**Background**

Growers and spraying contractors treat small, steep or wet fields where a tractor cannot go. They need a battery-powered agricultural spraying drone with six rotors that a small crew can take to the field edge in a pickup, unfold, fill and fly. Between flights the crew refills the tank and changes the batteries. We expect to sell 150 a year.

**Goals**

- Carry 16 L of spray liquid and put out at least 4 L/min, spread across the width of the craft.
- Motor-to-opposite-motor distance: 1,650 mm, the size class our customers buy.
- Hover for 12 minutes with a full tank, on a 44.4 V supply, drawing 4.4 kW.
- Peak thrust of at least twice the full take-off weight.
- Take-off mass of no more than 45 kg with tank and batteries full.
- Fold for transport onto a load floor of 1,250 by 1,100 mm. One person folds and unfolds it without tools.
- Change batteries, drain the tank and clean its strainer without tools.

**Constraints**

- The craft works outdoors in sun, dust, drifting spray and washing water. The body that holds the electronics must reach IP64.
- Everything that the liquid touches must stand common crop-protection products.
- It lands on uneven farm ground, sometimes with a full tank. The landing gear must take twice the full take-off weight.
- Processes and suppliers are open, but they must suit 150 craft a year.

## Design

**What has to be lifted**

I budget 22 kg for the craft with batteries, but my sum of estimated piece masses comes nearer 25 kg. With 16 kg of liquid that is 41 kg, so I size everything for 41. Each rotor then hovers at 41 × 9.81 / 6 = 67 N. Twice the weight asks for 134 N a rotor, and I take 147 N as the peak load for the arms.

The 1,650 mm circle puts neighbouring rotors 825 mm apart. A 762 mm propeller leaves 63 mm between tips. I estimate 62 N at 2,800 rpm for 2.3 N m, and 147 N at 4,250 rpm for 5.5 N m. Those speeds suit a direct-drive outrunner, so a gearbox would only add wear and mass. At 100 rpm/V the motor gives 0.095 N m per ampere, so the peak needs 5.5 / 0.095 = 58 A, and an 80 A controller covers it. Two sealed 6901 bearings carry the shaft.

Two 22.2 V, 32 Ah packs in series hold 44.4 × 32 = 1,421 Wh. With a fifth of the charge held back they allow 5.7 kW for twelve minutes. Packs of 22 Ah would allow 3.9 kW, less than the shafts alone take.

**Arms that fold and still fly stiff**

The arms could fold down or sideways. With a hinge 350 mm from the centre, the rotor is 475 mm further out. Folded down from an arm height of 528 mm, the 88 mm motor pod would hang only 528 − 475 − 44 = 9 mm off the ground. I fold them sideways instead, all the same way round, through 115 degrees. The pods then lie on a circle of about 500 mm radius.

The tubes are 40 mm roll-wrapped carbon, with a 2 mm wall inboard and 1.5 mm outboard. At the body clamp's outer face, 179 mm from the centre, the bending is 147 N × 0.646 m = 95 N m. That gives 44 MPa in the inner tube. Aluminium tubes of the same size would add about 0.9 kg over six arms.

The fold joint sees 147 × 0.475 = 70 N m. A pinned fork alone would carry this badly: its 0.2 mm of play across a 13 mm washer lets the rotor rock about 7 mm. So the pin only guides the swing. The root half ends in a half-round jaw with a cone outside, and the outer half completes that cone. A sleeve on an M48 × 3 thread wedges over both. Seven turns by hand free it, and an O-ring drags on it against shaking loose. A vibration trial must still show that a hand-tightened sleeve stays put and carries the 70 N m. Two nested disc springs under the pin's nut load the bronze washers to about 620 N, which should hold a folded arm where it is put.

Two power leads and a signal lead run inside each arm. They cross the joint through rounded nylon liners, and two loose turns in the root tube feed the fold.

**A body loaded in its plates**

Two 3 mm phenolic laminate plates stand 48 mm apart. One milled clamp per arm grips the tube in two rings and passes its bending to both plates as pull and push in their planes, where thin sheet is strong. Square pillars over the legs do the same for the landing gear. A distribution board with six motor sockets and their fuses lies between the plates, with the flight controller on top of it. The motor plugs and the board's screws are reached through a hatch.

The shells are vacuum-formed ASA, which stands sunlight. At 150 a year, injection tools for shells nearly 380 mm across would be hard to justify. Foam tape squeezed from 3 to 2 mm closes the seam, rubber bungs shut the arm tubes, and a split grommet passes the leads at the tail. Two filtered drains in the belly let water out. The arms outside their bungs are allowed to get wet, so they have drain holes, and the speed controllers are potted.

**Tank and batteries under the body**

The tank hangs between the four legs. I choose rotationally moulded HDPE: it resists the chemicals, and its tool suits the volume better than a blow mould. Both threaded necks are moulded in. The metal inserts sit in blind bosses welded onto the unbroken wall, so no screw can start a leak.

The packs could sit on the top plate, but they are 67 mm high and the canopy leaves about 45 mm over the hatch cover. I put them in a tray on the tank. They lift 12 mm over a hemmed rear lip and slide out backwards. That leaves about 5 mm under the belly's drain plugs, which is tight: moulding tolerance and swollen packs could use it up, so it must be tried on the first tanks. So the packs get their charge from length: at 291 mm they reach 22 mm past the tank's rear. Against 200 mm packs of 22 Ah this moves the centre of mass back by 9 mm with a full tank, and each rear rotor carries about 1 N more.

The 6 AWG leads cross and then run twisted to a keyed plug on a rear leg. This keeps their magnetic field low at the compass, and the plug is also the isolator.

**Getting liquid to four nozzles**

Liquid passes a strainer, a diaphragm pump and a flow meter, then hoses under the arms. Nozzles hang under the side and front motors, 825 and about 412 mm either side of the centreline. Rear nozzles would only repeat the front ones' tracks. Four nozzles at 1.18 L/min and 3 bar pass 4.7 L/min, and the pump is rated at 5. The outlet hangs in a hand-turned ring nut, so draining and strainer cleaning need no tools. A hand valve on the outlet elbow empties the tank first, through a 12 mm hose from the craft's kit that is pushed into it, so that no spray pours over the hands. The outlet lies too low for a can on the same ground, so the craft must stand on the pickup's load floor for this.

**Landing**

At twice full weight each leg takes 2 × 41 × 9.81 / 4 = 201 N. The legs lean 20 degrees, so at the socket's mouth the lever is 155 mm and the moment 31 N m. In a 20 by 16 mm carbon tube that is 67 MPa, before the weakening by the cross bolt's hole, 16 mm further in.

**Making and assembling it**

At 900 a year the hinge halves, motor mounts and hubs are turned or milled from aluminium. The blades (1,800 a year, with a twisted aerofoil), the leg tees and the tank clamps are injection moulded in glass-filled nylon. The battery tray, pump plate and camera bracket are laser-cut sheet.

Assembly starts on the bottom plate: clamps, board, harness, top plate. The lower shell, legs and skids follow. The finished tank slides in between the legs, and the arms are pushed into their clamps and plugged in. Canopy, drop rods, hoses and propellers follow, and the batteries come last. For service, an arm unplugs under the hatch. The pump's lead has an in-line connector and the hoses pull out of their ports, so the tank comes off with its tray and pump.

**Check against the brief**

The model that follows still lacks the faster motor winding and the forward radar, and both hold up its release.

- 16 L capacity: to be tested by filling.
- 4 L/min: to be tested. The ratings allow 4.7 L/min, but hose losses are not measured.
- Spread across the width: not shown. The front nozzles are 825 mm apart, twice their sideways distance from the side ones, so the pattern must be measured at spraying height.
- 1,650 mm between opposite motors: met, at 2 × 825 mm.
- 12 minutes at 4.4 kW: the 12 minutes are to be tested, the 4.4 kW is missed. At 62 N a rotor the shafts alone take 6 × 2.3 N m × 293 rad/s = 4.0 kW, and at the 67 N that 41 kg asks for they take 4.5 kW. With some 15 per cent lost in motors and controllers the craft draws about 5.3 kW. With a fifth of the charge held back the packs allow 1.421 × 0.8 / 0.2 = 5.7 kW. The 4.4 kW has no cheap cure: would the buyer accept 5.3 kW?
- Twice the weight in thrust: missed over part of the charge. Fresh packs at 50 V give 6 × 147 / 402 = 2.2 times. At 44.4 V I expect about 115 N a rotor, or 1.7 times. The motors need a faster winding, to be chosen on the bench; it draws more current, about 58 × 50 / 44.4 = 65 A at the peak, so the 80 A controllers and fuses must be checked with it, and on fresh packs its thrust must be held to the arms' 147 N.
- 45 kg: to be weighed. I estimate 41 kg.
- Folded size: met, at about 1,090 by 970 mm against 1,250 by 1,100 mm, with the craft turned some 10 degrees on the load floor.
- Folding without tools: met, with hand-turned sleeves. An arm passes about 85 degrees only once its neighbour has folded too, so the crew must learn the order.
- Batteries, draining and strainer without tools: met, as straps, plugs, valve and ring nut are all worked by hand.
- IP64 body: to be tested.
- Chemical resistance: to be tested with the products used, seals included. The EPDM neck gaskets swell in oils and hydrocarbon solvents, so products based on these may need FKM.
- Landing at twice the weight: to be tested for 41 kg, tees and skids included. If uneven ground puts it all on two legs, the 67 MPa doubles. The stress at the bolt's hole, which faces the bending, has to be worked out first.
- Processes for 150 craft a year: chosen for that, but tools and pieces still have to be quoted.

Other weak spots remain. The power leads may still turn the compass by about 4 degrees in hover, and the flight controller corrects that from the measured current. There is no obstacle sensing. A forward radar must stop the craft short of trees and poles, but it can miss a person and sees nothing behind, so the field must be kept clear of people. Its place clear of hoses and rotors, its sealed lead into the body and its stopping distance still have to be worked out. There is no wired stop: the radio disarms the motors and the main plug cuts the power. A short in an arm could set its leads on fire, so each plus lead has an 80 A fuse under the distribution board, over the 58 A of the present winding's peak. A trial must show that it breaks a short on full packs. The main leads have only the packs' own protection boards: before release these must be shown to break a short there, or a main fuse added at the packs. Landing with one rotor dead must be tested with a full tank: the opposite rotor must then nearly idle, so four carry the craft and it may spin. Nobody may step up to the craft until the motors are disarmed and the blades at rest, and the main plug must be out before the crew fills the tank, folds the arms or changes the packs.

design.py (build123d, millimetres) builds the pieces and their assembly, and ends with product, the parts list, where each made piece names the folder of its shop programs. Its other words: bodies: what moves as one, the first standing still; joins: how the copies of a body hold; joints: a tree, each at 0 in the pose drawn; stops: copies that meet at the end of a range; cables: drawn only; order: each copy with the way it comes from, and how far; show: about six seconds of the product at work; carries: the load of its use; yearly: how many are made in a year; spec: the ratings, loads, sizes and flows of such a product; drives: what moves each axis; tools: tool points with their payload; balances: it walks, flies, swims or balances. Part 1 of 4:

FILE: design.py
"""Six-rotor crop sprayer with folding arms and a slung tank. The nose points to -y."""

import functools
import math

from build123d import *


# ---------------------------------------------------------------- skeleton
ARM_Z = 528  # arm axes over the floor
ROTOR_R = 825
ARM_ANGLES = [60 * k for k in range(6)]
ROTOR_PHASES = [40, 24, -36, -108, -160, -238]
SPRAY_ARMS = {0: 0, 3: 0, 4: 30, 5: -30}  # the arms with a drop rod, and how each nozzle is turned

# ---------------------------------------------------------------- tubes
TUBE_D, TUBE_WALL = 40, 1.5
ROOT_TUBE_WALL, ROOT_TUBE_FROM = 2, 100
LOCATING_HOLE = 3.1  # in a tube, for the M3 screw that sets its roll and depth
TUBE_DRAIN, TUBE_DRAIN_FROM_END = 4, 55  # outside its bung an arm is wet: each tube drains by a hole in its underside
LEG_D, LEG_WALL = 20, 2
ROD_D, ROD_WALL = 14, 2
BOND = 0.1  # play of a bonded or pinched seat
CLEAR = {3: 3.4, 4: 4.5, 5: 5.5, 6: 6.6}  # clearance holes
PITCH = {3: 0.5, 4: 0.7, 5: 0.8, 6: 1}
LEAD_IN = 0.5

# ---------------------------------------------------------------- shells
SHELL_WALL, SHELL_DRAFT, SHELL_SECTIONS = 2, 3, 26
TAPE_T, SEAM = 3, 2  # foam tape as bought, and the gap that it seals at the rims, legs and camera
LOBE_R, LOBE_HALF = 189, 36  # the face that an arm leaves by
VALLEY_R, VALLEY_HALF = 168, 36  # the face between two arms
NOSE_Y = 190
SKIRT_H = 31
SKIRT_IN = SKIRT_H * math.tan(math.radians(SHELL_DRAFT))
RIM_ROW = (0, LOBE_R, VALLEY_R, LOBE_R, NOSE_Y, 8)
SKIRT_ROW = (SKIRT_H, *(r - SKIRT_IN for r in RIM_ROW[1:5]), 8)
# height from the seam, side lobes, valleys, front and rear lobes, nose, rounding
CANOPY_ROWS = [SKIRT_ROW, (35, 185, 164, 185, 186, 8), (38, 177, 157, 180, 182, 9), (41, 156, 146, 172, 177, 11), (47, 129, 133, 160, 168, 15),
               (55, 111, 118, 143, 153, 20), (63, 94, 101, 123, 133, 22), (71, 68, 74, 92, 101, 22), (75, 44, 48, 60, 66, 22), (76, 24, 26, 33, 36, 22)]
BELLY_ROWS = [SKIRT_ROW, (35, 185, 164, 185, 186, 8), (38, 177, 157, 180, 183, 9), (41, 146, 140, 172, 179, 11), (45, 112, 119, 162, 173, 15),
              (52, 96, 106, 148, 162, 20), (57, 85, 95, 135, 149, 22), (59, 70, 79, 116, 130, 22)]
AERIAL_AT, AERIAL_LEAN, AERIAL_L = (106, 0, 63), 11, 165
MAST_AT, MAST_H = (103, 100, 53), 44
MAST_BED = 0.25  # sealant under the mast's foot
SEAT_D, SEAT_DRAFT, SEAT_ROUND = 21, 25, 4  # the raised seats of aerials and mast
SEAL_WASHER_D, SEAL_WASHER_T, SEAL_WASHER_SET = 7, 1, 0.85  # under the shells' screws: as bought, as squeezed
SMA_HOLE = 6.5  # SMA bulkhead socket
MAST_D, MAST_BORE, MAST_FLAT, MAST_PLAY = 10, 6.5, 4.2, 0.1  # a flat at each end turns the compass to the nose

# ---------------------------------------------------------------- centre frame
PLATE_T, PLATE_INSET = 3, 5.5
CLAMP_H, CLAMP_W, CLAMP_T = 48, 58, 10
CLAMP_RS = (105, 174)
CLAMP_SCREW_Y, CLAMP_SLIT = 24.2, 2
CLAMP_WEB, CLAMP_CORNER, CLAMP_LIP, CLAMP_LIP_BORE = 2, 6, 2, 37
PILLAR_W, PILLAR_WALL, PILLAR_CORNER, WINDOW_D = 25.4, 1.6, 0.8, 110  # the pillars over the legs, and the bottom plate's window
DECK = CLAMP_H / 2 + PLATE_T  # outer face of either plate
SEAL_T, SEAL_W, SEAL_BORE = 10, CLAMP_H + 1, TUBE_D - 1.5  # squeezed by a quarter between tube and shells
POST_FROM, POST_W, POST_SIDE, POST_SCREW_R, SHELL_SCREW_Z = 150, 10, 21, 155, 9
HATCH_R, COVER_R, COVER_T, COVER_SCREW_R = 82, 100, 2, 92
COVER_NUT_HOLE = 4.2
WIRE_SLOT, WIRE_SLOT_Y = (36, 14), 110
GROMMET_SIZE, GROMMET_FROM, GROMMET_SQUEEZE = (41, 33, 11.5), 158, 2  # one half; the leads leave by the tail, high over the packs
GROMMET_Z, TAIL_NOTCH = GROMMET_SIZE[2] - CLAMP_H / 2, (GROMMET_SIZE[0] - 1, CLAMP_H / 2 - 0.5)
SADDLE_T, SADDLE_LEG, SADDLE_ROOF, SADDLE_CORNER, GROMMET_RIB = 10, 8, 4, 3.5, 3
SADDLE_Y = GROMMET_FROM + GROMMET_RIB + SADDLE_T / 2
BOARD_SIZE, BOARD_CORNER, BOARD_T, STANDOFF_H = (148, 176), (38, 46), 2, 8
BOARD_SCREWS = [(x, y) for x in (-62, 62) for y in (-34, 34)] + [(x, y) for x in (-28, 28) for y in (-68, 68)]  # all under the hatch
BOARD_Z = -CLAMP_H / 2 + STANDOFF_H
SOCKET_R, XT90_PITCH, XT90_HOLE, XT90_SIZE = 56, 10.9, 6, (10, 21, 9)  # XT90 motor sockets
FUSE_R, FUSE_SIZE = 38, (10, 16, 6)  # one for each motor socket, under the board
MAIN_LEAD_D, MAIN_LEAD_X = 8.5, 13  # 6 AWG in silicone
LUG_TURNS = (-10, 7)  # plus, minus: the main leads cross behind their terminals, so that their fields cancel at the compass
TAIL_LEADS = {"plus": (7.5, MAIN_LEAD_D), "minus": (-7.5, MAIN_LEAD_D), "pump": (-16, 4), "flow": (16, 4)}  # x and diameter in the grommet
ARM_LEADS = [(XT90_PITCH / 2, 9, 4), (-XT90_PITCH / 2, 9, 4), (0, -2, 3)]  # y, z and diameter in the bung: plus, minus, signal
BUNG_FROM, BUNG_T, BUNG_SQUEEZE = ROOT_TUBE_FROM + 9, 6, 1.2  # over the tube's bore
DRAIN_D, DRAIN_FLATS, DRAIN_HEAD_H, DRAIN_L, DRAIN_NUT_H, DRAIN_BORE = 12, 17, 4, 8, 5, 5  # M12 x 1.5 breather drains in the belly
DRAIN_HOLE, DRAIN_YS, DRAIN_SLOT = 12.2, (-100, 100), (3, 2)
TERMINAL_Y, TERMINAL_SIZE, TERMINAL_HOLE = 72, (16, 16, 9), 8.5  # the board's two M6 terminals
SENSOR_SIZE, SENSOR_AT, SENSOR_WINDOW, SENSOR_Z = (21, 11, 23), (-7.5, 142), 14, -12  # round the minus lead
SIGNAL_PORT_R = 68  # outside each motor socket
BOARD_PORTS = {"control": (0, -50), "camera": (0, -76), "pump": (0, 48), "module": (-50, 52), "flow": (50, 52), "sensor": (48, 42)}
FC_SIZE, FC_PAD_T, MODULE_SIZE, MODULE_AT = (48, 73, 18), 3, (34, 44, 12), (25, 141)
CAMERA_W, CAMERA_BACK, CAMERA_FRONT = 26, -132, -156
LAMP_Z, LAMP_H, LENS_Z, LENS_D, LENS_FRONT = -16, 24, -44, 16, -175
BRACKET_T, BRACKET_W, BRACKET_H, BRACKET_FOOT, BRACKET_PITCH = 1.52, 26, 22, 20, 14
BRACKET_BEND = 2

# ---------------------------------------------------------------- fold joint, x from the pin
FOLD_R, PIN_Y, FOLD_ANGLE = 350, 27, 115
PIN_D, PIN_STEP_D, PIN_HEAD_D, PIN_HEAD_H, PIN_THREAD_L, PIN_WASHER_T = 6, 8, 10.5, 2.5, 10, 1
PIN_PLAY, PIN_HEAD_GAP = 0.05, 0.5  # the pin's step bears on the tongue's upper washer, and its head stands clear of the ear
EAR_R, EAR_Z, TONGUE_Z, LUG_Z = 7, 15, 7.4, 9
KNUCKLE_PLAY, FORK_PLAY, FORK_LEAD_IN = 0.1, 0.2, 0.8  # the tongue and its washers slide into the fork unloaded
FRICTION_T, FRICTION_R, FRICTION_SPIGOT_D, FRICTION_SPIGOT_L, FRICTION_PRESS = 1.8, 6.5, 8, 6, 0.03  # a collared washer is pressed into each face of the tongue
DISC_SPRING_OD, DISC_SPRING_ID, DISC_SPRING_T, DISC_SPRING_L0 = 10, 5.2, 0.5, 0.75  # DIN 2093 A, unloaded; two lie nested under the lower ear
SPRING_TRAVEL = 0.18  # just under a quarter turn of the pin's nut from snug: 620 N, 1.5 N m on the fold
SPRING_SET = DISC_SPRING_L0 + DISC_SPRING_T - SPRING_TRAVEL
LINER_BORE, LINER_L = 31, 15  # the bushes that the leads run over when the arm folds
SOCKET_FROM, SOCKET_TO = -62, -20
BLOCK_FROM, BLOCK_D, HINGE_BORE = -18, 52, 35
RELIEF_R, RELIEF_Y, FINGER_W, FINGER_TO = 10, 22, 6.6, -15.5
JAW_TIP, JAW_CONE_L, JAW_TIP_D, JAW_EDGE = 37, 14, 49, -1
BARREL_D, OUTER_TUBE_FROM = 44, 22
LUG_TO, LUG_FILLET = 17, 4
CONE_EDGE = 4  # the outer half's share of the cone begins here
LOCK_THREAD_D, LOCK_PITCH, LOCK_THREAD_FROM, SLEEVE_THREAD_FROM, LOCK_TURNS = 48, 3, 80, 73, 7
RING_X, RING_BORE, RING_CORD, RING_GROOVE, RING_COLLAR_W = 52, 44, 2.5, (44.6, 3.15), 8  # the O-ring drags on the sleeve with 1 N m for its last five turns
SLEEVE_D, SLEEVE_FROM, SLEEVE_TO = 56, 22, 100  # it can run on 5 mm to the lug, to take up play and wear
FLUTES, FLUTE_R, FLUTE_DEEP, FLUTE_L = 16, 6, 1.2, 42
ROOT_SCREW_X, OUTER_SCREW_X = -44, 41.5  # they end flush with the tubes' bores
STOP_X = -EAR_R * (1 - math.cos(math.radians(FOLD_ANGLE))) / math.sin(math.radians(FOLD_ANGLE))  # the nose that the tongue meets when folded

# ---------------------------------------------------------------- motor pod, x from the rotor
POD_D, POD_FLOOR, POD_TOP, POD_WALL, POD_FILLET = 88, -23, 12, 2, 8
NECK_FLOOR = -15
SOCKET_D, POD_SOCKET_FROM, POD_SOCKET_TO, POD_TUBE_END = 46, -99, -56, -60
PINCH_XS, PINCH_Y, PINCH_EAR_Y, PINCH_EAR_Z, PINCH_EAR_TO, PINCH_SLIT = (-93, -82), -26, -31, 8, -77, 1.5
PINCH_SEAT_D, PINCH_SEAT_Z, POD_SCREW_X = 6.4, 7, -72
SAW_D, SAW_AT = 40, (-82, -37)  # the slit runs out in the saw's round
MOTOR_SCREW_R, MOTOR_BOSS_R, MOTOR_SEAT_D, MOTOR_SEAT_DEEP = 37, 5.5, 8, 4.5
ESC_PAD_D, ESC_PAD_T, ROD_SCREW_R, SPIGOT_D, SPIGOT_L = 36, 6, 12.8, 10, 2
POD_DRAIN_D, POD_DRAIN_R = 6, 33  # four holes in the cup's floor, 4 mm below the speed controller
LEAD_BORE, LEAD_BORE_Z, LEAD_BUSH_L, LAMP_WIRE_HOLE = 18, -2, 18, 3
STATOR_D, STATOR_H, STATOR_TEETH, MAGNETS = 81, 20, 36, 42
MOTOR_BASE_H, MOTOR_H, SHAFT_D, PILOT_D = 5, 35, 12, 10
ESC_D, ESC_H = 54, 16
POD_LAMP_X, POD_LAMP_SIZE = -50, (11, 24, 10)

# ---------------------------------------------------------------- propeller
PROP_R, PROP_PITCH, PIVOT_X, BLADE_SWING = 381, 229, 36, 100
HUB_T, STRAP_T, HUB_WAIST, HUB_END_R = 7, 3.04, 17, 12
HUB_POST_FROM, HUB_POST_Y, HUB_SCREW = 12, 12, (17, 6.5)
HUB_POST_CLEAR = 0.8  # from a post's flat nose to the blade's eye, which carries the scar of its gate there
EYE_R, EYE_T, EYE_NECK, BUSH_D, WASHER_T, WASHER_D = 14, 6.5, 22, 10, 1, 22
WAVE_D, WAVE_BORE, WAVE_T, WAVE_FREE, WAVE_GAP = 16, 10.2, 0.2, 1.23, 0.8  # the wave washer, flat, free and as fitted: 30 N, 0.1 N m on the blade
SHIM_T = 0.2  # DIN 988, on each side of the wave washer
STRAP_PIVOT_HOLE = 5.2  # close on the bolt, which takes the blade's 2.4 kN pull in double shear
CAMBER = 0.055  # of the chord: 62 N at 2800 rpm, 147 N and 5.5 N m at 4250 rpm
WAVE_STACK = WAVE_GAP + 2 * SHIM_T  # it lies under the blade, whose lift bears on the strap
HUB_GAP = WAVE_STACK + EYE_T + 2 * WASHER_T
# from the pivot: chord, thickness, twist as a share of the true helix, sweep
BLADE_ROWS = [(16, 25, 6.2, 0, 0), (26, 26, 6.2, 0.05, 0), (42, 34, 5.6, 0.35, -2), (60, 53, 5, 0.7, -6), (80, 62, 4.8, 0.95, -8), (120, 60, 4.5, 1, -7), (170, 54, 4, 1, -5),
              (230, 46, 3.3, 1, -3), (290, 36, 2.6, 1, -1), (325, 29, 2.1, 1, -1), (339, 22, 1.8, 1, -2), (PROP_R - PIVOT_X, 12, 1.5, 1, -4)]

# ---------------------------------------------------------------- drop rod, z from the pod's floor
FLANGE_D, FLANGE_T, FLANGE_NECK_D, FLANGE_L, ROD_FROM = 32, 7, 19, 48, 20
NOZZLE_AT = 198
HOLDER_D, HOLDER_L, HOLDER_STEP, HOLDER_SCREW_Z = 18, 26, 10, 5
NOZZLE_NECK_D, NOZZLE_DIMPLE, NOZZLE_COLLET = 12, 1.5, (9.6, 25)  # the neck in the holder, and the push-in port on it
ROD_L = NOZZLE_AT - HOLDER_STEP - ROD_FROM
ROD_SLOT_Z, ROD_SLOT_L, ROD_SLOT_W = -70, 32, 7  # the hose enters here
NOZZLE_L = 62

# ---------------------------------------------------------------- landing gear
LEG_LEAN, LEG_Y = 20, 65
SKID_X, SKID_D, SKID_WALL, SKID_L = 296, 19.05, 1.6, 560
PAD_D, PAD_BORE, PAD_L = 36, 18, 90
SKID_Z = PAD_D / 2
LEG_SPAN = (ARM_Z - DECK - SKID_Z) / math.cos(math.radians(LEG_LEAN))  # from the skid's axis to the bottom plate
LEG_HEAD_D, LEG_HEAD_L, LEG_SOCKET_D, LEG_SOCKET_L, LEG_SEAT, LEG_BOLT = 37, 21, 24, 62, 19, 46
LEG_SCREW, LEG_COLLAR_W = 8.5, 13
LEG_FROM = 11
TEE_WALL, TEE_HALF, TEE_H, TEE_GAP, TEE_SCREW_Y, TEE_SCREW_ZS, TEE_BOSS = 3, 26, 46, 1, 18.5, (19, 39), 15
TANK_CLAMP_AT = (297, 351)  # along the leg
TANK_CLAMP_H, TANK_CLAMP_WALL, TANK_CLAMP_EAR, TANK_CLAMP_SCREW = 12, 3.5, 26, 20
TANK_CLAMP_SLIT, TANK_CLAMP_FILLET, CLAMP_WASHER_T = (6.5, 8.5), 1.5, 0.8
LIMITER_D, LIMITER_BORE, LIMITER_L, LIMITER_HOLE = 5.5, 4.2, 11, 5.7  # the steel sleeve through both ears
TANK_CLAMP_DRAW = 0.6  # the screw draws the ears so far together, and then seats on sleeve and insert, 0.8 short of the boss's floor
TANK_CLAMP_BACK = LEG_D / 2 + TANK_CLAMP_WALL - LIMITER_L - TANK_CLAMP_DRAW

# ---------------------------------------------------------------- tank, z from the floor
TANK_WALL, TANK_ROUND, TANK_CREASE = 3, 8, 3
# height, half width, front, back, half width of the snout, its front
TANK_ROWS = [(150, 48, -6, 88, 18, -14), (153, 63, -18, 94, 20, -32), (168, 96, -46, 105, 22, -74), (190, 129, -82, 124, 25, -120), (208, 145, -104, 143, 42, -150),
             (226, 157, -120, 160, 53, -178), (259, 172, -140, 180, 63, -220), (275, 177, -145, 185, 66, -235), (291, 176, -148, 187, 67, -246), (318, 166, -148, 187, 68, -255),
             (343, 157, -145, 185, 68, -257), (354, 149, -142, 182, 68, -257), (362, 137, -136, 177, 66, -255), (366, 124, -129, 170, 62, -251)]
TANK_FLOOR, TANK_TOP = TANK_ROWS[0][0], TANK_ROWS[-1][0]
NECK_D, NECK_CORE, NECK_BORE, NECK_PITCH, NECK_EDGE = 80, 76.4, 64, 5, 1.5  # filler and outlet alike
RIDGE_CREST, RIDGE_FLANK, RIDGE_FROM, NECK_TURNS = 1.1, 30, 4, (2, 1.5)  # the necks' moulded thread
NUT_CORE, GROOVE_FLOOR, GROOVE_SHIFT = 77.2, 1.2, 0.15  # the thread in cap and ring nut, drawn up toward its loaded flank
FILLER_Y, FILLER_TOP, CAP_D, CAP_H, CAP_T = -190, 396, 112, 32, 4
HUMP = (132, 26, 394)  # keeps spilt liquid from the batteries: width, length, top
HUMP_Y = -115
OUTLET_Y, OUTLET_NECK_Z = 40, 132
GASKET_T, GASKET_SET, GASKET_W = 2, 1.6, 8.5  # as cut, as squeezed, width
BREATHER_D = 12
RING_NUT_D, RING_NUT_H, RING_NUT_LIP = 94, 22, 4
OUTLET_D, OUTLET_H, OUTLET_FLANGE_T, STRAINER_D = 57, 22, 3, 48
PORT_D, PORT_PITCH, PORT_L = 16.66, 1.337, 12  # G3/8
BOSS_FLATS, BOSS_FOOT_D, BOSS_FOOT_T, INSERT_PROUD, INSERT_L = 11, 18, 2, 8, 6.5  # the welded bosses that hold the brass inserts
BOSS_SEAT_D, BOSS_SEAT_SLOPE, BOSS_SEAT_H = 20, 30, 7  # the moulded flat under a boss
CHIN_INSERT = (22, 220)
PUMP_X, PUMP_FROM, PUMP_L, PUMP_W, PUMP_PAD_Z = -66, 114, 123, 52, 181
PUMP_PAD_AT, PUMP_PAD_SIZE = (-48, 110), (132, 144, 108)
PUMP_PLATE_T, PUMP_PLATE_Y, PUMP_PLATE_HOLES, PUMP_FEET = 1.9, 148, (31, 17), (18, 28)
TRAY_T, TRAY_PLAY, TRAY_SCREWS = 1.52, 1, [(x, y) for x in (-60, 60) for y in (-68, 104)]
TRAY_FRONT_H, TRAY_RIM_H, TRAY_HEM, TRAY_CORNER = 22, 17, 6, 3  # the front lip; the side flanges and the rear lip; the rear lip's hem
BATTERY_SIZE, BATTERY_GAP, BATTERY_Y, PACK_ROUND = (95, 291, 67), 4, 63.5, 4
CUSHION_SIZE, CUSHION_XS = (22, 287, 5), (-85, 0, 85)  # rubber strips that keep the packs well above the tray's screw heads
PACK_SOCKET_Z, PACK_LOOP, PACK_LOOP_Z = 52, (70, 26, 14), 19  # each pack has its own socket, and a webbing loop to lift it out by
BATTERY_STRAP_YS, BATTERY_STRAP_W = (-30, 70), 25
PACKS_W = 2 * BATTERY_SIZE[0] + BATTERY_GAP
TRAY_W = PACKS_W + 2 * (TRAY_PLAY + TRAY_T)
TRAY_FROM, TRAY_TO = (BATTERY_Y + s * (BATTERY_SIZE[1] / 2 + TRAY_PLAY + TRAY_T) for s in (-1, 1))
TRAY_Z = TANK_TOP + INSERT_PROUD
FITTING_D = 16  # tees and meter ports
PLUG_D, PLUG_POLES, PLUG_L, PLUG_TONGUE, PLUG_WALL, PLUG_KEY_R = 18, 18, 26, 12, 2, 3  # battery plugs
COLLET_GRIP = 14  # how far a hose goes into a push-in port
PLUG_GRIP = 0.04  # a plug's tongue over its shroud

UP, DOWN = (Align.CENTER, Align.CENTER, Align.MIN), (Align.CENTER, Align.CENTER, Align.MAX)


# ================================================================ shared features
def sin(degrees):
    return math.sin(math.radians(degrees))


def cos(degrees):
    return math.cos(math.radians(degrees))


def tan(degrees):
    return math.tan(math.radians(degrees))


def polar(r, degrees, side=0):
    return (r * cos(degrees) - side * sin(degrees), r * sin(degrees) + side * cos(degrees))


def quarters(x, y):
    return [(x, y), (-x, y), (-x, -y), (x, -y)]


def facing(origin, direction):
    """A place whose z points along the direction."""
    return Plane(origin, z_dir=direction).location


def each(frames, *places):
    return [frame * place for frame in frames for place in places]


def turned(profile, axis=Axis.Z):
    """A solid of revolution from (diameter, position along the axis) corners."""
    with BuildPart() as solid:
        with BuildSketch(Plane.XZ):
            Polygon(*[(d / 2, t) if axis == Axis.Z else (t, d / 2) for d, t in profile], align=None)
        revolve(axis=axis)
    return solid.part


def tap_drill_depth(d, deep):
    return deep + 3 * PITCH[d]


@functools.cache
def tapped(d, deep):
    """The room of a blind tapped hole that runs down from z = 0, with its drill's point."""
    core, floor = d - PITCH[d], -tap_drill_depth(d, deep)
    return turned([(0, 0), (d, 0), (d, -deep), (core, -deep), (core, floor), (0, floor - core / 2 / tan(70))])


def sides_of(points):
    """An anticlockwise polygon's sides: start, end, and the way inward."""
    corners = [Vector(point) for point in points]
    return [(a, b, Vector(a.Y - b.Y, b.X - a.X).normalized()) for a, b in zip(corners, corners[1:] + corners[:1])]


def moved_corner(corner, m, n, by_m, by_n):
    """Where two sides meet, once each has moved in along its normal."""
    return corner + (m * (by_m - by_n * m.dot(n)) + n * (by_n - by_m * m.dot(n))) / (1 - m.dot(n) ** 2)


def inset(points, by):
    sides = sides_of(points)
    return [tuple(moved_corner(a, before[2], n, by, by))[:2] for before, (a, _, n) in zip(sides[-1:] + sides[:-1], sides)]


def eased(points, ease, z, insets=None):
    """A level outline through a polygon's sides, each corner blended over the length ease, and each side moved in by its inset."""
    sides, edges = sides_of([(x, y, z) for x, y in points]), []
    insets = insets or [0] * len(sides)
    steps = [(b - a).normalized() * min(ease, 0.45 * (b - a).length) for a, b, _ in sides]
    lines = [(a + step + n * by, b - step + n * by) for (a, b, n), step, by in zip(sides, steps, insets)]
    for k, (start, end) in enumerate(lines):
        following = (k + 1) % len(sides)
        edges.append(Edge.make_line(start, end))
        edges.append(Edge.make_bezier(end, moved_corner(sides[k][1], sides[k][2], sides[following][2], insets[k], insets[following]), lines[following][0]))
    return Wire(edges)


def flowing(rows, count):
    """Rows at even steps, on curves that pass through the given ones and never overshoot them."""
    steps = [math.hypot(b[0] - a[0], (abs(b[1] - a[1]) + abs(b[2] - a[2])) / 2) for a, b in zip(rows, rows[1:])]
    rates = [[(v - u) / h for u, v in zip(a, b)] for a, b, h in zip(rows, rows[1:], steps)]
    slopes = [rates[0], *([2 * p * q / (p + q) if p * q > 0 else 0 for p, q in zip(a, b)] for a, b in zip(rates, rates[1:])), rates[-1]]
    even = []
    for i in range(count):
        s, k = i * sum(steps) / (count - 1), 0
        while k < len(steps) - 1 and s > steps[k]:
            s, k = s - steps[k], k + 1
        t, h = s / steps[k], steps[k]
        even.append([(1 + 2 * t) * (1 - t) ** 2 * a + t * (1 - t) ** 2 * h * p + t * t * (3 - 2 * t) * b + t * t * (t - 1) * h * q
                     for a, b, p, q in zip(rows[k], rows[k + 1], slopes[k], slopes[k + 1])])
    return even


def wall_sections(rows, outline, wall, rises):
    """For each row: its outline, level and side insets, which put the faces one wall inside those of the rows."""
    sections = []
    for k, row in enumerate(rows):
        below, above = rows[max(k - 1, 0)], rows[min(k + 1, len(rows) - 1)]
        leans = [math.atan2((a + b - c - d).dot(n) / 2, above[0] - below[0]) for (a, b, n), (c, d, _) in zip(sides_of(outline(below)), sides_of(outline(above)))]
        rise = wall * rises.get(k, sum(map(math.sin, leans)) / len(leans))
        sections.append((outline(row), row[0] + rise, [(wall - rise * math.sin(lean)) / math.cos(lean) for lean in leans]))
    return sections


# ================================================================ canopy and lower shell
def star(row):
    """The body's outline in one row, anticlockwise from the right arm."""
    _, side, valley, front, nose, _ = row
    quarter = [polar(side, 0, LOBE_HALF * side / LOBE_R), *(polar(valley, 30, s * VALLEY_HALF * valley / VALLEY_R) for s in (-1, 1)),
               *(polar(front, 60, s * LOBE_HALF * front / LOBE_R) for s in (-1, 1))]
    half = quarter + [(0, nose)] + [(-x, y) for x, y in reversed(quarter)]
    return half + [(-x, -y) for x, y in half]


def skirt_line(z, wall, drop=None):
    """The outline of a shell's straight skirt at a level; drop is how far that lies up the draft."""
    outline = star(RIM_ROW)
    return eased(outline, RIM_ROW[5], z, [wall + (abs(z) if drop is None else drop) * tan(SHELL_DRAFT)] * len(outline))


def raised_seat(wall):
    top = SEAT_D / 2 - wall * tan(45 - SEAT_DRAFT / 2)
    with BuildPart() as seat:
        with Locations((0, 0, -wall)):
            Cone(top + 20 * tan(SEAT_DRAFT), top, 20, align=DOWN)
        fillet(seat.edges().group_by(Axis.Z)[-1], SEAT_ROUND - wall)
    return seat.part


@functools.cache
def shell_body(way, wall):
    """Canopy (way 1) or lower shell (way -1) as a solid; with a wall, the room inside it."""
    rows = flowing(CANOPY_ROWS if way > 0 else BELLY_ROWS, SHELL_SECTIONS)
    sections = wall_sections(rows, star, wall, {0: 0, SHELL_SECTIONS - 1: -1})
    dome = [skirt_line(way * SKIRT_H, wall), *(eased(outline, row[5], way * z, insets) for row, (outline, z, insets) in zip(rows[1:], sections[1:]))]
    with BuildPart() as body:
        add(Solid.make_loft([skirt_line(way * SEAM / 2, wall), dome[0]], ruled=True))
        add(Solid.make_loft(dome))
        if way > 0:
            with Locations(*CANOPY_SEATS):
                add(raised_seat(wall))
    return body.part


AERIAL_SEATS = [Location((s * AERIAL_AT[0], *AERIAL_AT[1:]), (0, s * AERIAL_LEAN, 0)) for s in (-1, 1)]
CANOPY_SEATS = [*AERIAL_SEATS, Location(MAST_AT)]
POST_PLACES = [Location((*polar(0, a, s * POST_SIDE), 0), (0, 0, a)) for a, s in ((30, 1), (150, -1), (210, 1), (330, -1))]
LEG_PLACES = [Location((s * SKID_X, y, SKID_Z), (0, -s * LEG_LEAN, 0)) * Rot(0, 0, 90 - 90 * s) for s in (1, -1) for y in (-LEG_Y, LEG_Y)]  # z up the leg, x outward


def shell_screws(way):
    """Where the four screws of a shell bear on its outside."""
    seat = facing((VALLEY_R - SHELL_SCREW_Z * tan(SHELL_DRAFT), 0, way * SHELL_SCREW_Z), (cos(SHELL_DRAFT), 0, way * sin(SHELL_DRAFT)))
    return [place * seat for place in POST_PLACES]


LAMP_WINDOW = (CAMERA_W + 2 * SEAM, -LAMP_Z + LAMP_H / 2 + SEAM)  # width, depth from the seam
LENS_HOLE, LENS_HOLE_L, LEG_HOLE = LENS_D + 2 * SEAM, 46, LEG_HEAD_D + 2 * SEAM
DRAIN_SEATS = [facing((0, y, -BELLY_ROWS[-1][0]), (0, 0, -1)) for y in DRAIN_YS]
LEG_TOPS = [Pos(0, 0, -ARM_Z) * place * Pos(0, 0, LEG_SPAN) for place in LEG_PLACES]


def mast_section(play):
    """Round, with its flat toward the tail."""
    with BuildSketch() as section:
        Circle(MAST_D / 2 + play)
        with Locations((0, MAST_FLAT + play)):
            Rectangle(2 * MAST_D, MAST_D, align=(Align.CENTER, Align.MIN), mode=Mode.SUBTRACT)
    return section.sketch


def shell_openings(way):
    """All that is trimmed and drilled out of a formed shell."""
    with BuildPart() as openings:
        with PolarLocations(LOBE_R, 6):
            Box(20, CLAMP_H, CLAMP_H)
        with Locations(*shell_screws(way)):
            Cylinder(CLEAR[3] / 2, 4 * SHELL_WALL)
        if way > 0:
            with Locations(*AERIAL_SEATS):
                Cylinder(SMA_HOLE / 2, 4 * SHELL_WALL)
            with BuildSketch(Plane(MAST_AT)):
                add(mast_section(MAST_PLAY))
            extrude(amount=2 * SHELL_WALL, both=True)
        else:
            with Locations((0, -NOSE_Y, 0)):
                Box(LAMP_WINDOW[0], 20, 2 * LAMP_WINDOW[1])
            with Locations(facing((0, -NOSE_Y, LENS_Z), (0, -1, 0))):
                Cylinder(LENS_HOLE / 2, LENS_HOLE_L, align=DOWN)
            with Locations(*LEG_TOPS):
                Cylinder(LEG_HOLE / 2, LEG_SOCKET_L, align=DOWN)
            with Locations((0, NOSE_Y, 0)):
                Box(TAIL_NOTCH[0], 20, 2 * TAIL_NOTCH[1])
            with Locations(*DRAIN_SEATS):
                Cylinder(DRAIN_HOLE / 2, 4 * SHELL_WALL)
    return openings.part


def shell(way):
    with BuildPart() as cover:
        add(shell_body(way, 0))
        add(shell_body(way, SHELL_WALL), mode=Mode.SUBTRACT, clean=False)
        add(shell_openings(way), mode=Mode.SUBTRACT, clean=False)
    return cover.part


def make_canopy():
    return shell(1)


def make_lower_shell():
    return shell(-1)


# ================================================================ tank
def tank_outline(row):
    _, half, front, back, snout, tip = row
    right = [(snout, tip), (snout + 3, front), (0.8 * half, front + 0.06 * half), (half, front + 0.26 * (back - front) - 8), (half, back - 0.26 * (back - front) + 8), (0.66 * half, back)]
    return right + [(-x, y) for x, y in reversed(right)]


def rounded_block(width, length, height, r):
    with BuildPart() as block:
        Box(width, length, height, align=UP)
        fillet(block.edges(), r)
    return block.part


@functools.cache
def tank_body(wall):
    """The tank as a solid; with a wall, the room inside it."""
    rows = flowing(TANK_ROWS, 26)
    with BuildPart() as body:
        add(Solid.make_loft([eased(outline, 24, z, insets) for outline, z, insets in wall_sections(rows, tank_outline, wall, {0: 1, len(rows) - 1: -1})]))
        for place, size in ((Pos(0, HUMP_Y, TANK_TOP - 20), (*HUMP[:2], HUMP[2] - TANK_TOP + 20)), (Pos(*PUMP_PAD_AT, PUMP_PAD_Z), PUMP_PAD_SIZE)):
            with Locations(place * Pos(0, 0, wall)):
                add(rounded_block(*(side - 2 * wall for side in size), TANK_ROUND - wall))
            fillet(body.edges(Select.NEW), TANK_CREASE + wall)
    return body.part


def chin_seat(x):
    """A place on the sloping front of the snout, z pointing out of it."""
    rows = flowing(TANK_ROWS, 200)
    below, above = next((a, b) for a, b in zip(rows, rows[1:]) if b[0] > CHIN_INSERT[1])
    return facing((x, below[5], below[0]), (0, below[0] - above[0], above[5] - below[5]))


# each clamp's ears point to the middle of the craft
TANK_CLAMP_PLACES = [leg * Pos(0, 0, s) * Rot(0 if leg.position.X * leg.position.Y < 0 else 180, 0, 0) for leg in LEG_PLACES for s in TANK_CLAMP_AT]
PUMP_PLATE_SCREWS = [(PUMP_X + x, PUMP_PLATE_Y + y) for x, y in quarters(*PUMP_PLATE_HOLES)]
NECK_ENDS = [Pos(0, FILLER_Y, FILLER_TOP), Pos(0, OUTLET_Y, OUTLET_NECK_Z) * Rot(180, 0, 0)]
NECK_LENGTHS = FILLER_TOP - TANK_TOP, TANK_FLOOR - OUTLET_NECK_Z
INSERT_SEATS = [*(clamp * facing((-LEG_D / 2 - TANK_CLAMP_WALL - INSERT_PROUD, TANK_CLAMP_SCREW, 0), (1, 0, 0)) for clamp in TANK_CLAMP_PLACES),
                *(Pos(x, y, TANK_TOP) for x, y in TRAY_SCREWS), *(facing((x, y, PUMP_PAD_Z), (0, 0, -1)) for x, y in PUMP_PLATE_SCREWS),
                chin_seat(-CHIN_INSERT[0]), chin_seat(CHIN_INSERT[0])]


def thread_turns(root_d, tip_d, tip_w, top, turns):
    """Half turns of a right-hand ridge that ends on +x at the level top; it runs on inside root_d."""
    r, tip = root_d / 2 - LEAD_IN, tip_d / 2
    foot = tip_w / 2 + (tip - r) * tan(RIDGE_FLANK)
    with BuildPart() as half_turn:
        with BuildLine() as path:
            Helix(NECK_PITCH, NECK_PITCH / 2, r)
        with BuildSketch(Plane.XZ):
            Polygon((r, -foot), (tip, -tip_w / 2), (tip, tip_w / 2), (r, foot), align=None)
        sweep(path=path.line, is_frenet=True)
    return [half_turn.part.moved(Location((0, 0, top - k * NECK_PITCH / 2), (0, 0, 180 * k))) for k in range(1, round(2 * turns) + 1)]


def neck(length, turns, wall):
    """Moulded shut, with its end on z = 0; with a wall, the room inside it."""
    r, root = NECK_CORE / 2 - wall, TANK_CREASE + wall
    with BuildPart() as stub:
        with BuildSketch(Plane.XZ) as profile:
            Polygon((0, -wall), (r, -wall), (r, -length - wall), (r + root + LEAD_IN, -length - wall), (r + root + LEAD_IN, -length - wall - LEAD_IN), (0, -length - wall - LEAD_IN), align=None)
            fillet(profile.vertices().sort_by_distance((r, -length - wall))[0], root)
            fillet(profile.vertices().sort_by_distance((r, -wall))[0], NECK_EDGE)
        revolve(axis=Axis.Z, revolution_arc=360)
        for ridge in thread_turns(NECK_CORE, NECK_D, RIDGE_CREST, -RIDGE_FROM, 0 if wall else turns):
            add(ridge)
    return stub.part


@functools.cache
def moulded_tank(wall):
    """The tank's body with its necks. Where a boss stands on a curved wall, its flat is raised on the low side and sunk on the high one."""
    flare, shift = BOSS_SEAT_H / tan(BOSS_SEAT_SLOPE), wall * tan(BOSS_SEAT_SLOPE / 2)
    raised, sunk = BOSS_SEAT_D / 2 - shift, BOSS_SEAT_D / 2 + 1 + shift
    with BuildPart() as body:
        add(tank_body(wall))
        with Locations(*each(INSERT_SEATS[:len(TANK_CLAMP_PLACES)], Pos(0, 0, 1 - wall))):
            Cone(raised + BOSS_SEAT_H, raised - 1, BOSS_SEAT_H + 1, align=DOWN)
            with Locations((0, 0, -1)):
                Cone(sunk, sunk + flare, BOSS_SEAT_H, align=UP, mode=Mode.SUBTRACT)
        for end, length, turns in zip(NECK_ENDS, NECK_LENGTHS, NECK_TURNS):
            with Locations(end):
                add(neck(length, turns, wall))
    return body.part


def make_tank():
    """One moulding; only the ends of its two necks are cut open."""
    with BuildPart() as tank:
        add(moulded_tank(0))
        add(moulded_tank(TANK_WALL), mode=Mode.SUBTRACT, clean=False)
        with Locations(*NECK_ENDS):
            Cylinder(NECK_BORE / 2, 4 * TANK_WALL, mode=Mode.SUBTRACT)
    return tank.part


def neck_groove(length):
    """The thread that runs on a neck whose end lies on z = 0."""
    return thread_turns(NUT_CORE, GROOVE_D, GROOVE_FLOOR, GROOVE_TOP, math.ceil(length / NECK_PITCH) + 1)


def fluted(d, count, r, deep):
    """The round cuts that give a cap or sleeve of diameter d its grip."""
    with BuildSketch() as flutes:
        with PolarLocations(d / 2 + r - deep, count):
            Circle(r)
    return flutes.sketch


CAP_ROOF = FILLER_TOP + GASKET_SET  # the cap's own z = 0
CAP_RIM, CAP_RELIEF = CAP_T - CAP_H, -6
CAP_OUTSIDE = [(CAP_D - 2, CAP_RIM), (CAP_D, CAP_RIM + 1), (CAP_D, CAP_T - 3), (CAP_D - 6, CAP_T)]
CAP_THREAD_FROM, GROOVE_D, RELIEF_D, GROOVE_TOP = CAP_RELIEF - 3 * NECK_PITCH, NECK_D + 1, NECK_D + 2, GROOVE_SHIFT - RIDGE_FROM + NECK_PITCH / 2
CAP_MOUTH = [(CAP_D - 7, CAP_RIM), (CAP_D - 8, CAP_RIM + 0.5), (CAP_D - 8, CAP_THREAD_FROM), (NUT_CORE, CAP_THREAD_FROM)]
CAP_FLUTES = (12, 10, 2.5)


def make_filler_cap():
    inside = [(BREATHER_D, CAP_T), (BREATHER_D, 0), (RELIEF_D, 0), (RELIEF_D, CAP_RELIEF), (NUT_CORE, CAP_RELIEF), *CAP_MOUTH[::-1]]
    with BuildPart() as cap:
        add(turned(CAP_OUTSIDE + inside))
        with Locations(Location((0, 0, -GASKET_SET), (0, 0, 180))):
            for groove in neck_groove(-CAP_THREAD_FROM):
                add(groove, mode=Mode.SUBTRACT)
        with BuildSketch(Plane.XY.offset(CAP_T)):
            add(fluted(CAP_D, *CAP_FLUTES))
        extrude(amount=-(CAP_H - 8), mode=Mode.SUBTRACT)
    return cap.part


OUTLET_Z = OUTLET_NECK_Z - GASKET_SET  # top of the outlet's flange
NUT_TOP, NUT_RELIEF = RING_NUT_H - RING_NUT_LIP, 6.5  # from the nut's shoulder
NUT_OUTSIDE = [(RING_NUT_D - 4, -RING_NUT_LIP), (RING_NUT_D, 2 - RING_NUT_LIP), (RING_NUT_D, NUT_TOP - 1), (RING_NUT_D - 2, NUT_TOP)]
NUT_FLUTES = (12, 10, 2)


def make_ring_nut():
    inside = [(NUT_CORE, NUT_TOP), (NUT_CORE, NUT_RELIEF), (RELIEF_D, NUT_RELIEF), (RELIEF_D, 0), (OUTLET_D + 1, 0), (OUTLET_D + 1, -RING_NUT_LIP)]
    with BuildPart() as nut:
        add(turned(NUT_OUTSIDE + inside))
        with Locations(Location((0, 0, OUTLET_FLANGE_T + GASKET_SET), (180, 0, 180))):
            for groove in neck_groove(NUT_TOP - NUT_RELIEF):
                add(groove, mode=Mode.SUBTRACT)
        with BuildSketch(Plane.XY.offset(-RING_NUT_LIP)):
            add(fluted(RING_NUT_D, *NUT_FLUTES))
        extrude(amount=RING_NUT_H - 6, mode=Mode.SUBTRACT)
    return nut.part


OUTLET_FLANGE_D = NECK_D - 4
OUTLET_OUTSIDE = [(OUTLET_D - 4, -OUTLET_H), (OUTLET_D, 2 - OUTLET_H), (OUTLET_D, -OUTLET_FLANGE_T), (OUTLET_FLANGE_D, -OUTLET_FLANGE_T), (OUTLET_FLANGE_D, 0)]
OUTLET_FUNNEL = [(STRAINER_D, 0), (STRAINER_D, -4), (STRAINER_D - 4, -4), (PORT_D + 2, PORT_L - OUTLET_H)]


def make_outlet():
    return turned(OUTLET_OUTSIDE + OUTLET_FUNNEL + [(PORT_D, PORT_L - OUTLET_H), (PORT_D, -OUTLET_H)])


GASKET_D = RELIEF_D + 0.2  # it sticks in the thread's relief


def gasket_outline():
    with BuildSketch() as ring:
        Circle(GASKET_D / 2)
        Circle(GASKET_D / 2 - GASKET_W, mode=Mode.SUBTRACT)
    return ring.sketch


def make_neck_gasket():
    with BuildPart() as ring:
        extrude(gasket_outline(), GASKET_T)
    return ring.part


TRAY_BEND = 2
TRAY_FLAT_W, TRAY_FLAT = TRAY_W - 2 * (TRAY_BEND + TRAY_T), (TRAY_FROM + TRAY_BEND + TRAY_T, TRAY_TO - TRAY_BEND - TRAY_T)
TRAY_FLAT_L = TRAY_FLAT[1] - TRAY_FLAT[0]
# front, right, left, rear: where the bend begins, with y outward; width, height and hem
TRAY_FLANGES = [(Location((0, TRAY_FLAT[0], 0), (0, 0, 180)), TRAY_FLAT_W - 2 * TRAY_T, TRAY_FRONT_H, 0),
                *((Location((s * TRAY_FLAT_W / 2, BATTERY_Y, 0), (0, 0, -90 * s)), TRAY_FLAT_L - 2 * TRAY_T, TRAY_RIM_H, 0) for s in (1, -1)),
                (Pos(0, TRAY_FLAT[1], 0), TRAY_FLAT_W - 2 * TRAY_T, TRAY_RIM_H, TRAY_HEM)]


def tray_floor():
    with BuildSketch() as floor:
        with Locations((0, BATTERY_Y)):
            RectangleRounded(TRAY_FLAT_W, TRAY_FLAT_L, TRAY_T)
        with Locations(*[(s * 42, y) for s in (-1, 1) for y in range(-52, 89, 20)]):
            SlotOverall(60, 9, mode=Mode.SUBTRACT)
        with Locations(*TRAY_SCREWS):
            Circle(CLEAR[4] / 2, mode=Mode.SUBTRACT)
    return floor.sketch


def upstand(width, height, thickness, radius):
    """A bend and its upright leg: the flat ends at y = 0, and the leg rises from z = 0."""
    with BuildPart() as leg:
        with BuildSketch(Plane.YZ):
            with Locations((0, thickness + radius)):
                Circle(thickness + radius)
                Circle(radius, mode=Mode.SUBTRACT)
                Rectangle(2 * height, 2 * height, align=(Align.MIN, Align.MAX), mode=Mode.INTERSECT)
            with Locations((radius, thickness + radius)):
                Rectangle(thickness, height - thickness - radius, align=(Align.MIN, Align.MIN))
        extrude(amount=width / 2, both=True)
    return leg.part


def tray_flange(width, height, hem):
    """With a hem, its edge is turned outward and down."""
    crown = TRAY_BEND + TRAY_T
    with BuildPart() as flange:
        add(upstand(width, height - crown if hem else height, TRAY_T, TRAY_BEND))
        if hem:
            with BuildSketch(Plane.YZ):
                with Locations((TRAY_BEND + crown, height - crown)):
                    Circle(crown)
                    Circle(TRAY_BEND, mode=Mode.SUBTRACT)
                    Rectangle(2 * height, height, align=(Align.CENTER, Align.MIN), mode=Mode.INTERSECT)
                with Locations((2 * TRAY_BEND + crown, height - crown)):
                    Rectangle(TRAY_T, hem, align=(Align.MIN, Align.MAX))
            extrude(amount=width / 2, both=True)
        fillet(flange.edges().filter_by(Axis.Y).group_by(Axis.Z)[-1], TRAY_CORNER)
    return flange.part


def make_battery_tray():
    """Four flanges box the packs in. The straps run round the side bends, and the packs come out over the hem; the cross hose lies between the front lip and the tank's hump."""
    with BuildPart() as tray:
        extrude(tray_floor(), TRAY_T)
        for place, *sizes in TRAY_FLANGES:
            with Locations(place):
                add(tray_flange(*sizes))
    return tray.part


def pump_plate_outline():
    with BuildSketch() as plate:
        RectangleRounded(2 * PUMP_PLATE_HOLES[0] + 14, 2 * PUMP_FEET[1] + 14, 7)
        RectangleRounded(20, 44, 6, mode=Mode.SUBTRACT)
        with Locations(*quarters(*PUMP_PLATE_HOLES), *quarters(*PUMP_FEET)):
            Circle(CLEAR[4] / 2, mode=Mode.SUBTRACT)
    return plate.sketch


def make_pump_plate():
    with BuildPart() as plate:
        extrude(pump_plate_outline(), PUMP_PLATE_T)
    return plate.part


# ================================================================ centre frame
CLAMP_SCREWS = [polar(r, a, s * CLAMP_SCREW_Y) for a in ARM_ANGLES for r in CLAMP_RS for s in (-1, 1)]
POST_SCREWS = [tuple((place * Pos(POST_SCREW_R, 0)).position)[:2] for place in POST_PLACES]
LEG_SCREWS = [(top.position.X + x, top.position.Y + y) for top in LEG_TOPS for x, y in quarters(LEG_SCREW, LEG_SCREW)]
COVER_SCREWS = [polar(COVER_SCREW_R, a + 30) for a in ARM_ANGLES]
BRACKET_FOOT_Y, BRACKET_HOLE_Z = 13, 15
BRACKET_SCREWS = [(s * BRACKET_PITCH / 2, CAMERA_BACK + BRACKET_FOOT_Y) for s in (-1, 1)]
SADDLE_SCREWS = [(s * (GROMMET_SIZE[0] + SADDLE_LEG) / 2, SADDLE_Y) for s in (-1, 1)]
ARM_SCREWS = [polar(CLAMP_RS[0], a) for a in ARM_ANGLES]
BOTTOM_PLATE_HOLES = {CLEAR[4]: CLAMP_SCREWS + LEG_SCREWS, CLEAR[3]: POST_SCREWS + BOARD_SCREWS + BRACKET_SCREWS + SADDLE_SCREWS}
TOP_PLATE_HOLES = {CLEAR[4]: CLAMP_SCREWS + LEG_SCREWS, CLEAR[3]: POST_SCREWS + ARM_SCREWS, COVER_NUT_HOLE: COVER_SCREWS}
COVER_HOLES = {CLEAR[3]: COVER_SCREWS}


def plate_outline():
    with BuildSketch() as plate:
        Polygon(*[p for p in inset(star(RIM_ROW), PLATE_INSET) if abs(p[0]) > 1], align=None)
        fillet(plate.vertices(), 10)
    return plate.sketch


def drilled_plate(outline, thickness, holes):
    """Arm clamps and leg pillars load the plates in their planes only."""
    with BuildPart() as plate:
        with BuildSketch():
            add(outline)
            for d, spots in holes.items():
                with Locations(*spots):
                    Circle(d / 2, mode=Mode.SUBTRACT)
        extrude(amount=thickness)
    return plate.part


def make_bottom_plate():
    with BuildSketch() as outline:
        add(plate_outline())
        with Locations((0, CAMERA_BACK + 1)):
            RectangleRounded(CAMERA_W + 8, 80, 4, align=(Align.CENTER, Align.MAX), mode=Mode.SUBTRACT)
        Circle(WINDOW_D / 2, mode=Mode.SUBTRACT)
    return drilled_plate(outline.sketch, PLATE_T, BOTTOM_PLATE_HOLES)


def make_top_plate():
    with BuildSketch() as hatch:
        RegularPolygon(HATCH_R, 12, rotation=15)
        fillet(hatch.vertices(), 10)
    with BuildSketch() as outline:
        add(plate_outline())
        add(hatch.sketch, mode=Mode.SUBTRACT)
        with Locations((0, WIRE_SLOT_Y)):
            SlotOverall(*WIRE_SLOT, mode=Mode.SUBTRACT)
    return drilled_plate(outline.sketch, PLATE_T, TOP_PLATE_HOLES)


def make_access_cover():
    with BuildSketch() as outline:
        RegularPolygon(COVER_R + 2, 6, rotation=30)
        fillet(outline.vertices(), 14)
        with GridLocations(64, 24, 2, 3):
            SlotOverall(34, 8, mode=Mode.SUBTRACT)  # air for the controller's barometer
    return drilled_plate(outline.sketch, COVER_T, COVER_HOLES)


CLAMP_TAP_L, CLAMP_SEAT = 9, TUBE_D + BOND / 2
CLAMP_FROM, CLAMP_TO = ROOT_TUBE_FROM - CLAMP_LIP, CLAMP_RS[1] + CLAMP_T / 2

def make_arm_clamp():
    """Two pinch rings on two webs, with x from the craft's centre; the tube ends on the lip of the inner ring."""
    with BuildPart() as clamp:
        with BuildSketch():
            with Locations((CLAMP_FROM, 0)):
                Rectangle(CLAMP_TO - CLAMP_FROM, CLAMP_W, align=(Align.MIN, Align.CENTER))
            with Locations((sum(CLAMP_RS) / 2, 0)):
                RectangleRounded(CLAMP_RS[1] - CLAMP_RS[0] - CLAMP_T, CLAMP_W - 2 * CLAMP_WEB, CLAMP_CORNER, mode=Mode.SUBTRACT)
        extrude(amount=CLAMP_H / 2, both=True)
        add(turned([(0, CLAMP_FROM), (CLAMP_LIP_BORE, CLAMP_FROM), (CLAMP_LIP_BORE, ROOT_TUBE_FROM), (CLAMP_SEAT, ROOT_TUBE_FROM), (CLAMP_SEAT, CLAMP_TO - LEAD_IN),
                    (CLAMP_SEAT + 2 * LEAD_IN, CLAMP_TO), (0, CLAMP_TO)], Axis.X), mode=Mode.SUBTRACT)
        Box(CLAMP_TO, CLAMP_W, CLAMP_SLIT, align=(Align.MIN, Align.MIN, Align.CENTER), mode=Mode.SUBTRACT)
        with Locations(*[(r, CLAMP_SCREW_Y, 0) for r in CLAMP_RS]):
            Cylinder(CLEAR[4] / 2, CLAMP_H / 2, align=UP, mode=Mode.SUBTRACT)
            Cylinder(2, CLAMP_H / 2, align=DOWN, mode=Mode.SUBTRACT)  # M4 through the lower jaw
        with Locations(*[facing((r, -CLAMP_SCREW_Y, s * CLAMP_H / 2), (0, 0, s)) for r in CLAMP_RS for s in (-1, 1)]):
            add(tapped(4, CLAMP_TAP_L), mode=Mode.SUBTRACT)
        with Locations((CLAMP_RS[0], 0, 0)):
            Cylinder(1.5, CLAMP_H / 2, align=UP, mode=Mode.SUBTRACT)  # M3, for the locating screw
    return clamp.part


def make_leg_pillar():
    """It stands between the plates, round the four screws of a leg socket, so that both plates bear the leg's moment."""
    with BuildPart() as pillar:
        with BuildSketch():
            RectangleRounded(PILLAR_W, PILLAR_W, PILLAR_CORNER)
            Rectangle(PILLAR_W - 2 * PILLAR_WALL, PILLAR_W - 2 * PILLAR_WALL, mode=Mode.SUBTRACT)
        extrude(amount=CLAMP_H)
    return pillar.part


def grommet_grooves():
    with BuildPart() as grooves:
        with BuildSketch(Plane.XZ):
            for x, d in TAIL_LEADS.values():
                with Locations((x, 0)):
                    Circle(d / 2)
        extrude(amount=GROMMET_SIZE[1] / 2, both=True)
    return grooves.part


def make_grommet():
    """One half: the finished harness is laid between two, which fill the notch in the tail. Ribs lie before and behind the saddle's legs."""
    with BuildPart() as half:
        Box(*GROMMET_SIZE, align=UP)
        with Locations(*[(0, (GROMMET_RIB - GROMMET_SIZE[1]) / 2 + y) for y in (0, GROMMET_RIB + SADDLE_T)]):
            Box(GROMMET_SIZE[0] + SADDLE_LEG, GROMMET_RIB, GROMMET_SIZE[2], align=UP)
        add(grommet_grooves(), mode=Mode.SUBTRACT)
    return half.part


SADDLE_ROOM, SADDLE_TAP_L = 2 * GROMMET_SIZE[2] - GROMMET_SQUEEZE, 9
SADDLE_TAPS = [facing((x, 0, 0), (0, 0, -1)) for x, _ in SADDLE_SCREWS]


def make_lead_clamp():
    """A saddle that squeezes the grommet onto the leads, and takes their pull."""
    with BuildPart() as saddle:
        with BuildSketch(Plane.XZ) as profile:
            Rectangle(GROMMET_SIZE[0] + 2 * SADDLE_LEG, SADDLE_ROOM + SADDLE_ROOF, align=(Align.CENTER, Align.MIN))
            Rectangle(GROMMET_SIZE[0], SADDLE_ROOM, align=(Align.CENTER, Align.MIN), mode=Mode.SUBTRACT)
            fillet(profile.vertices().filter_by(lambda v: v.Y > 1), SADDLE_CORNER)
        extrude(amount=SADDLE_T / 2, both=True)
        with Locations(*SADDLE_TAPS):
            add(tapped(3, SADDLE_TAP_L), mode=Mode.SUBTRACT)
    return saddle.part


POST_FACE, POST_TAP_Z, POST_TAP_L = VALLEY_R - SHELL_WALL - POST_SCREW_R, SHELL_SCREW_Z - SHELL_WALL * sin(SHELL_DRAFT), 8
POST_TAPS = [*(facing((0, 0, s * CLAMP_H / 2), (0, 0, s)) for s in (-1, 1)),
             *(facing((POST_FACE - POST_TAP_Z * tan(SHELL_DRAFT), 0, s * POST_TAP_Z), (cos(SHELL_DRAFT), 0, s * sin(SHELL_DRAFT))) for s in (-1, 1))]


def make_shell_post():
    back, end = POST_FROM - POST_SCREW_R, POST_FACE - CLAMP_H / 2 * tan(SHELL_DRAFT)
    with BuildPart() as post:
        with BuildSketch(Plane.XZ):
            Polygon((back, -CLAMP_H / 2), (end, -CLAMP_H / 2), (POST_FACE, 0), (end, CLAMP_H / 2), (back, CLAMP_H / 2), align=None)
        extrude(amount=POST_W / 2, both=True)
        with Locations(*POST_TAPS):
            add(tapped(3, POST_TAP_L), mode=Mode.SUBTRACT)
    return post.part


def seal_pockets():
    with BuildPart() as pockets:
        with Locations(*quarters(18.5, 18.5)):
            Cone(3.2, 2.6, SEAL_T - 3, align=UP)
    return pockets.part


def make_arm_seal():
    """A square collar with a hollow back, moulded along z."""
    with BuildPart() as seal:
        with BuildSketch():
            RectangleRounded(SEAL_W, SEAL_W, 1)
            Circle(SEAL_BORE / 2, mode=Mode.SUBTRACT)
        extrude(amount=SEAL_T)
        chamfer(seal.edges().filter_by(GeomType.CIRCLE).group_by(Axis.Z)[-1].sort_by(SortBy.RADIUS)[-1], 1)
        add(seal_pockets(), mode=Mode.SUBTRACT)
    return seal.part


BUNG_D = TUBE_D - 2 * ROOT_TUBE_WALL + BUNG_SQUEEZE
BUNG_HOLES = [(d, (-z, y)) for y, z, d in ARM_LEADS]


def make_tube_bung():
    """Solid rubber, threaded on an arm's leads before they get their plugs. The bore squeezes it onto them, and it shuts the wet arm off from the body."""
    with BuildPart() as bung:
        with BuildSketch():
            Circle(BUNG_D / 2)
            for d, spot in BUNG_HOLES:
                with Locations(spot):
                    Circle(d / 2, mode=Mode.SUBTRACT)
        extrude(amount=BUNG_T)
    return bung.part


def make_camera_bracket():
    """The leg's outer face lies on y = 0, and the foot reaches to -y."""
    flat_to = -BRACKET_BEND - BRACKET_T
    with BuildPart() as bracket:
        with Locations((0, flat_to, 0)):
            Box(BRACKET_W, BRACKET_FOOT + flat_to, BRACKET_T, align=(Align.CENTER, Align.MAX, Align.MIN))
            add(upstand(BRACKET_W, BRACKET_H, BRACKET_T, BRACKET_BEND))
        for s in (-1, 1):
            with Locations((s * BRACKET_PITCH / 2, -BRACKET_FOOT_Y, 0), facing((s * BRACKET_PITCH / 2, 0, BRACKET_HOLE_Z), (0, 1, 0))):
                Cylinder(CLEAR[3] / 2, 4 * BRACKET_T, mode=Mode.SUBTRACT)
    return bracket.part


BOARD_OUTLINE = [(sx * x, sy * y) for sx, sy, turn in ((1, 1, 1), (-1, 1, -1), (-1, -1, 1), (1, -1, -1))
                 for x, y in [(BOARD_SIZE[0] / 2, BOARD_SIZE[1] / 2 - BOARD_CORNER[1]), (BOARD_SIZE[0] / 2 - BOARD_CORNER[0], BOARD_SIZE[1] / 2)][::turn]]
BATTERY_PADS = [(s * MAIN_LEAD_X, TERMINAL_Y) for s in (-1, 1)]  # plus, minus
BOARD_HOLE = 3.2


def make_distribution_board():
    with BuildPart() as board:
        with BuildSketch():
            Polygon(*BOARD_OUTLINE, align=None)
            with Locations(*BOARD_SCREWS):
                Circle(BOARD_HOLE / 2, mode=Mode.SUBTRACT)
            with Locations(*[polar(SOCKET_R, a, s * XT90_PITCH / 2) for a in ARM_ANGLES for s in (-1, 1)]):
                Circle(XT90_HOLE / 2, mode=Mode.SUBTRACT)
            with Locations(*BATTERY_PADS):
                Circle(TERMINAL_HOLE / 2, mode=Mode.SUBTRACT)
        extrude(amount=BOARD_T)
    return board.part


MAST_FOOT_D, MAST_FOOT_H, MAST_STUD_L, MAST_NUT_H, MAST_HEAD_L, MAST_TOP = 15, 3, 7, 3, 10, MAST_H + 2  # M10 x 1 below the foot
MAST_OUTSIDE = [(MAST_D - 1, -MAST_STUD_L), (MAST_D, LEAD_IN - MAST_STUD_L), (MAST_D, 0), (MAST_FOOT_D, 0), (MAST_FOOT_D, MAST_FOOT_H - 1), (MAST_D, MAST_FOOT_H + 2), (MAST_D, MAST_TOP - LEAD_IN),
                (MAST_D - 1, MAST_TOP)]
MAST_FLATS = [(-MAST_STUD_L, MAST_STUD_L), (MAST_TOP - MAST_HEAD_L, MAST_HEAD_L)]  # from, length


def make_mast():
    """The receiver's plug passes through its bore."""
    with BuildPart() as mast:
        add(turned(MAST_OUTSIDE + [(MAST_BORE, MAST_TOP), (MAST_BORE, -MAST_STUD_L)]))
        for start, length in MAST_FLATS:
            with Locations((0, MAST_FLAT, start)):
                Box(MAST_D, MAST_D, length, align=(Align.CENTER, Align.MIN, Align.MIN), mode=Mode.SUBTRACT)
    return mast.part


# ================================================================ arms
def tube(d, wall, length, holes=()):
    """Along z from 0. holes: (diameter, depth, place), each drilled down its place's z."""
    with BuildPart() as stock:
        Cylinder(d / 2, length, align=UP)
        Cylinder(d / 2 - wall, length, align=UP, mode=Mode.SUBTRACT)
        for hole, deep, place in holes:
            with Locations(place):
                Cylinder(hole / 2, deep, align=DOWN, mode=Mode.SUBTRACT)
    return stock.part
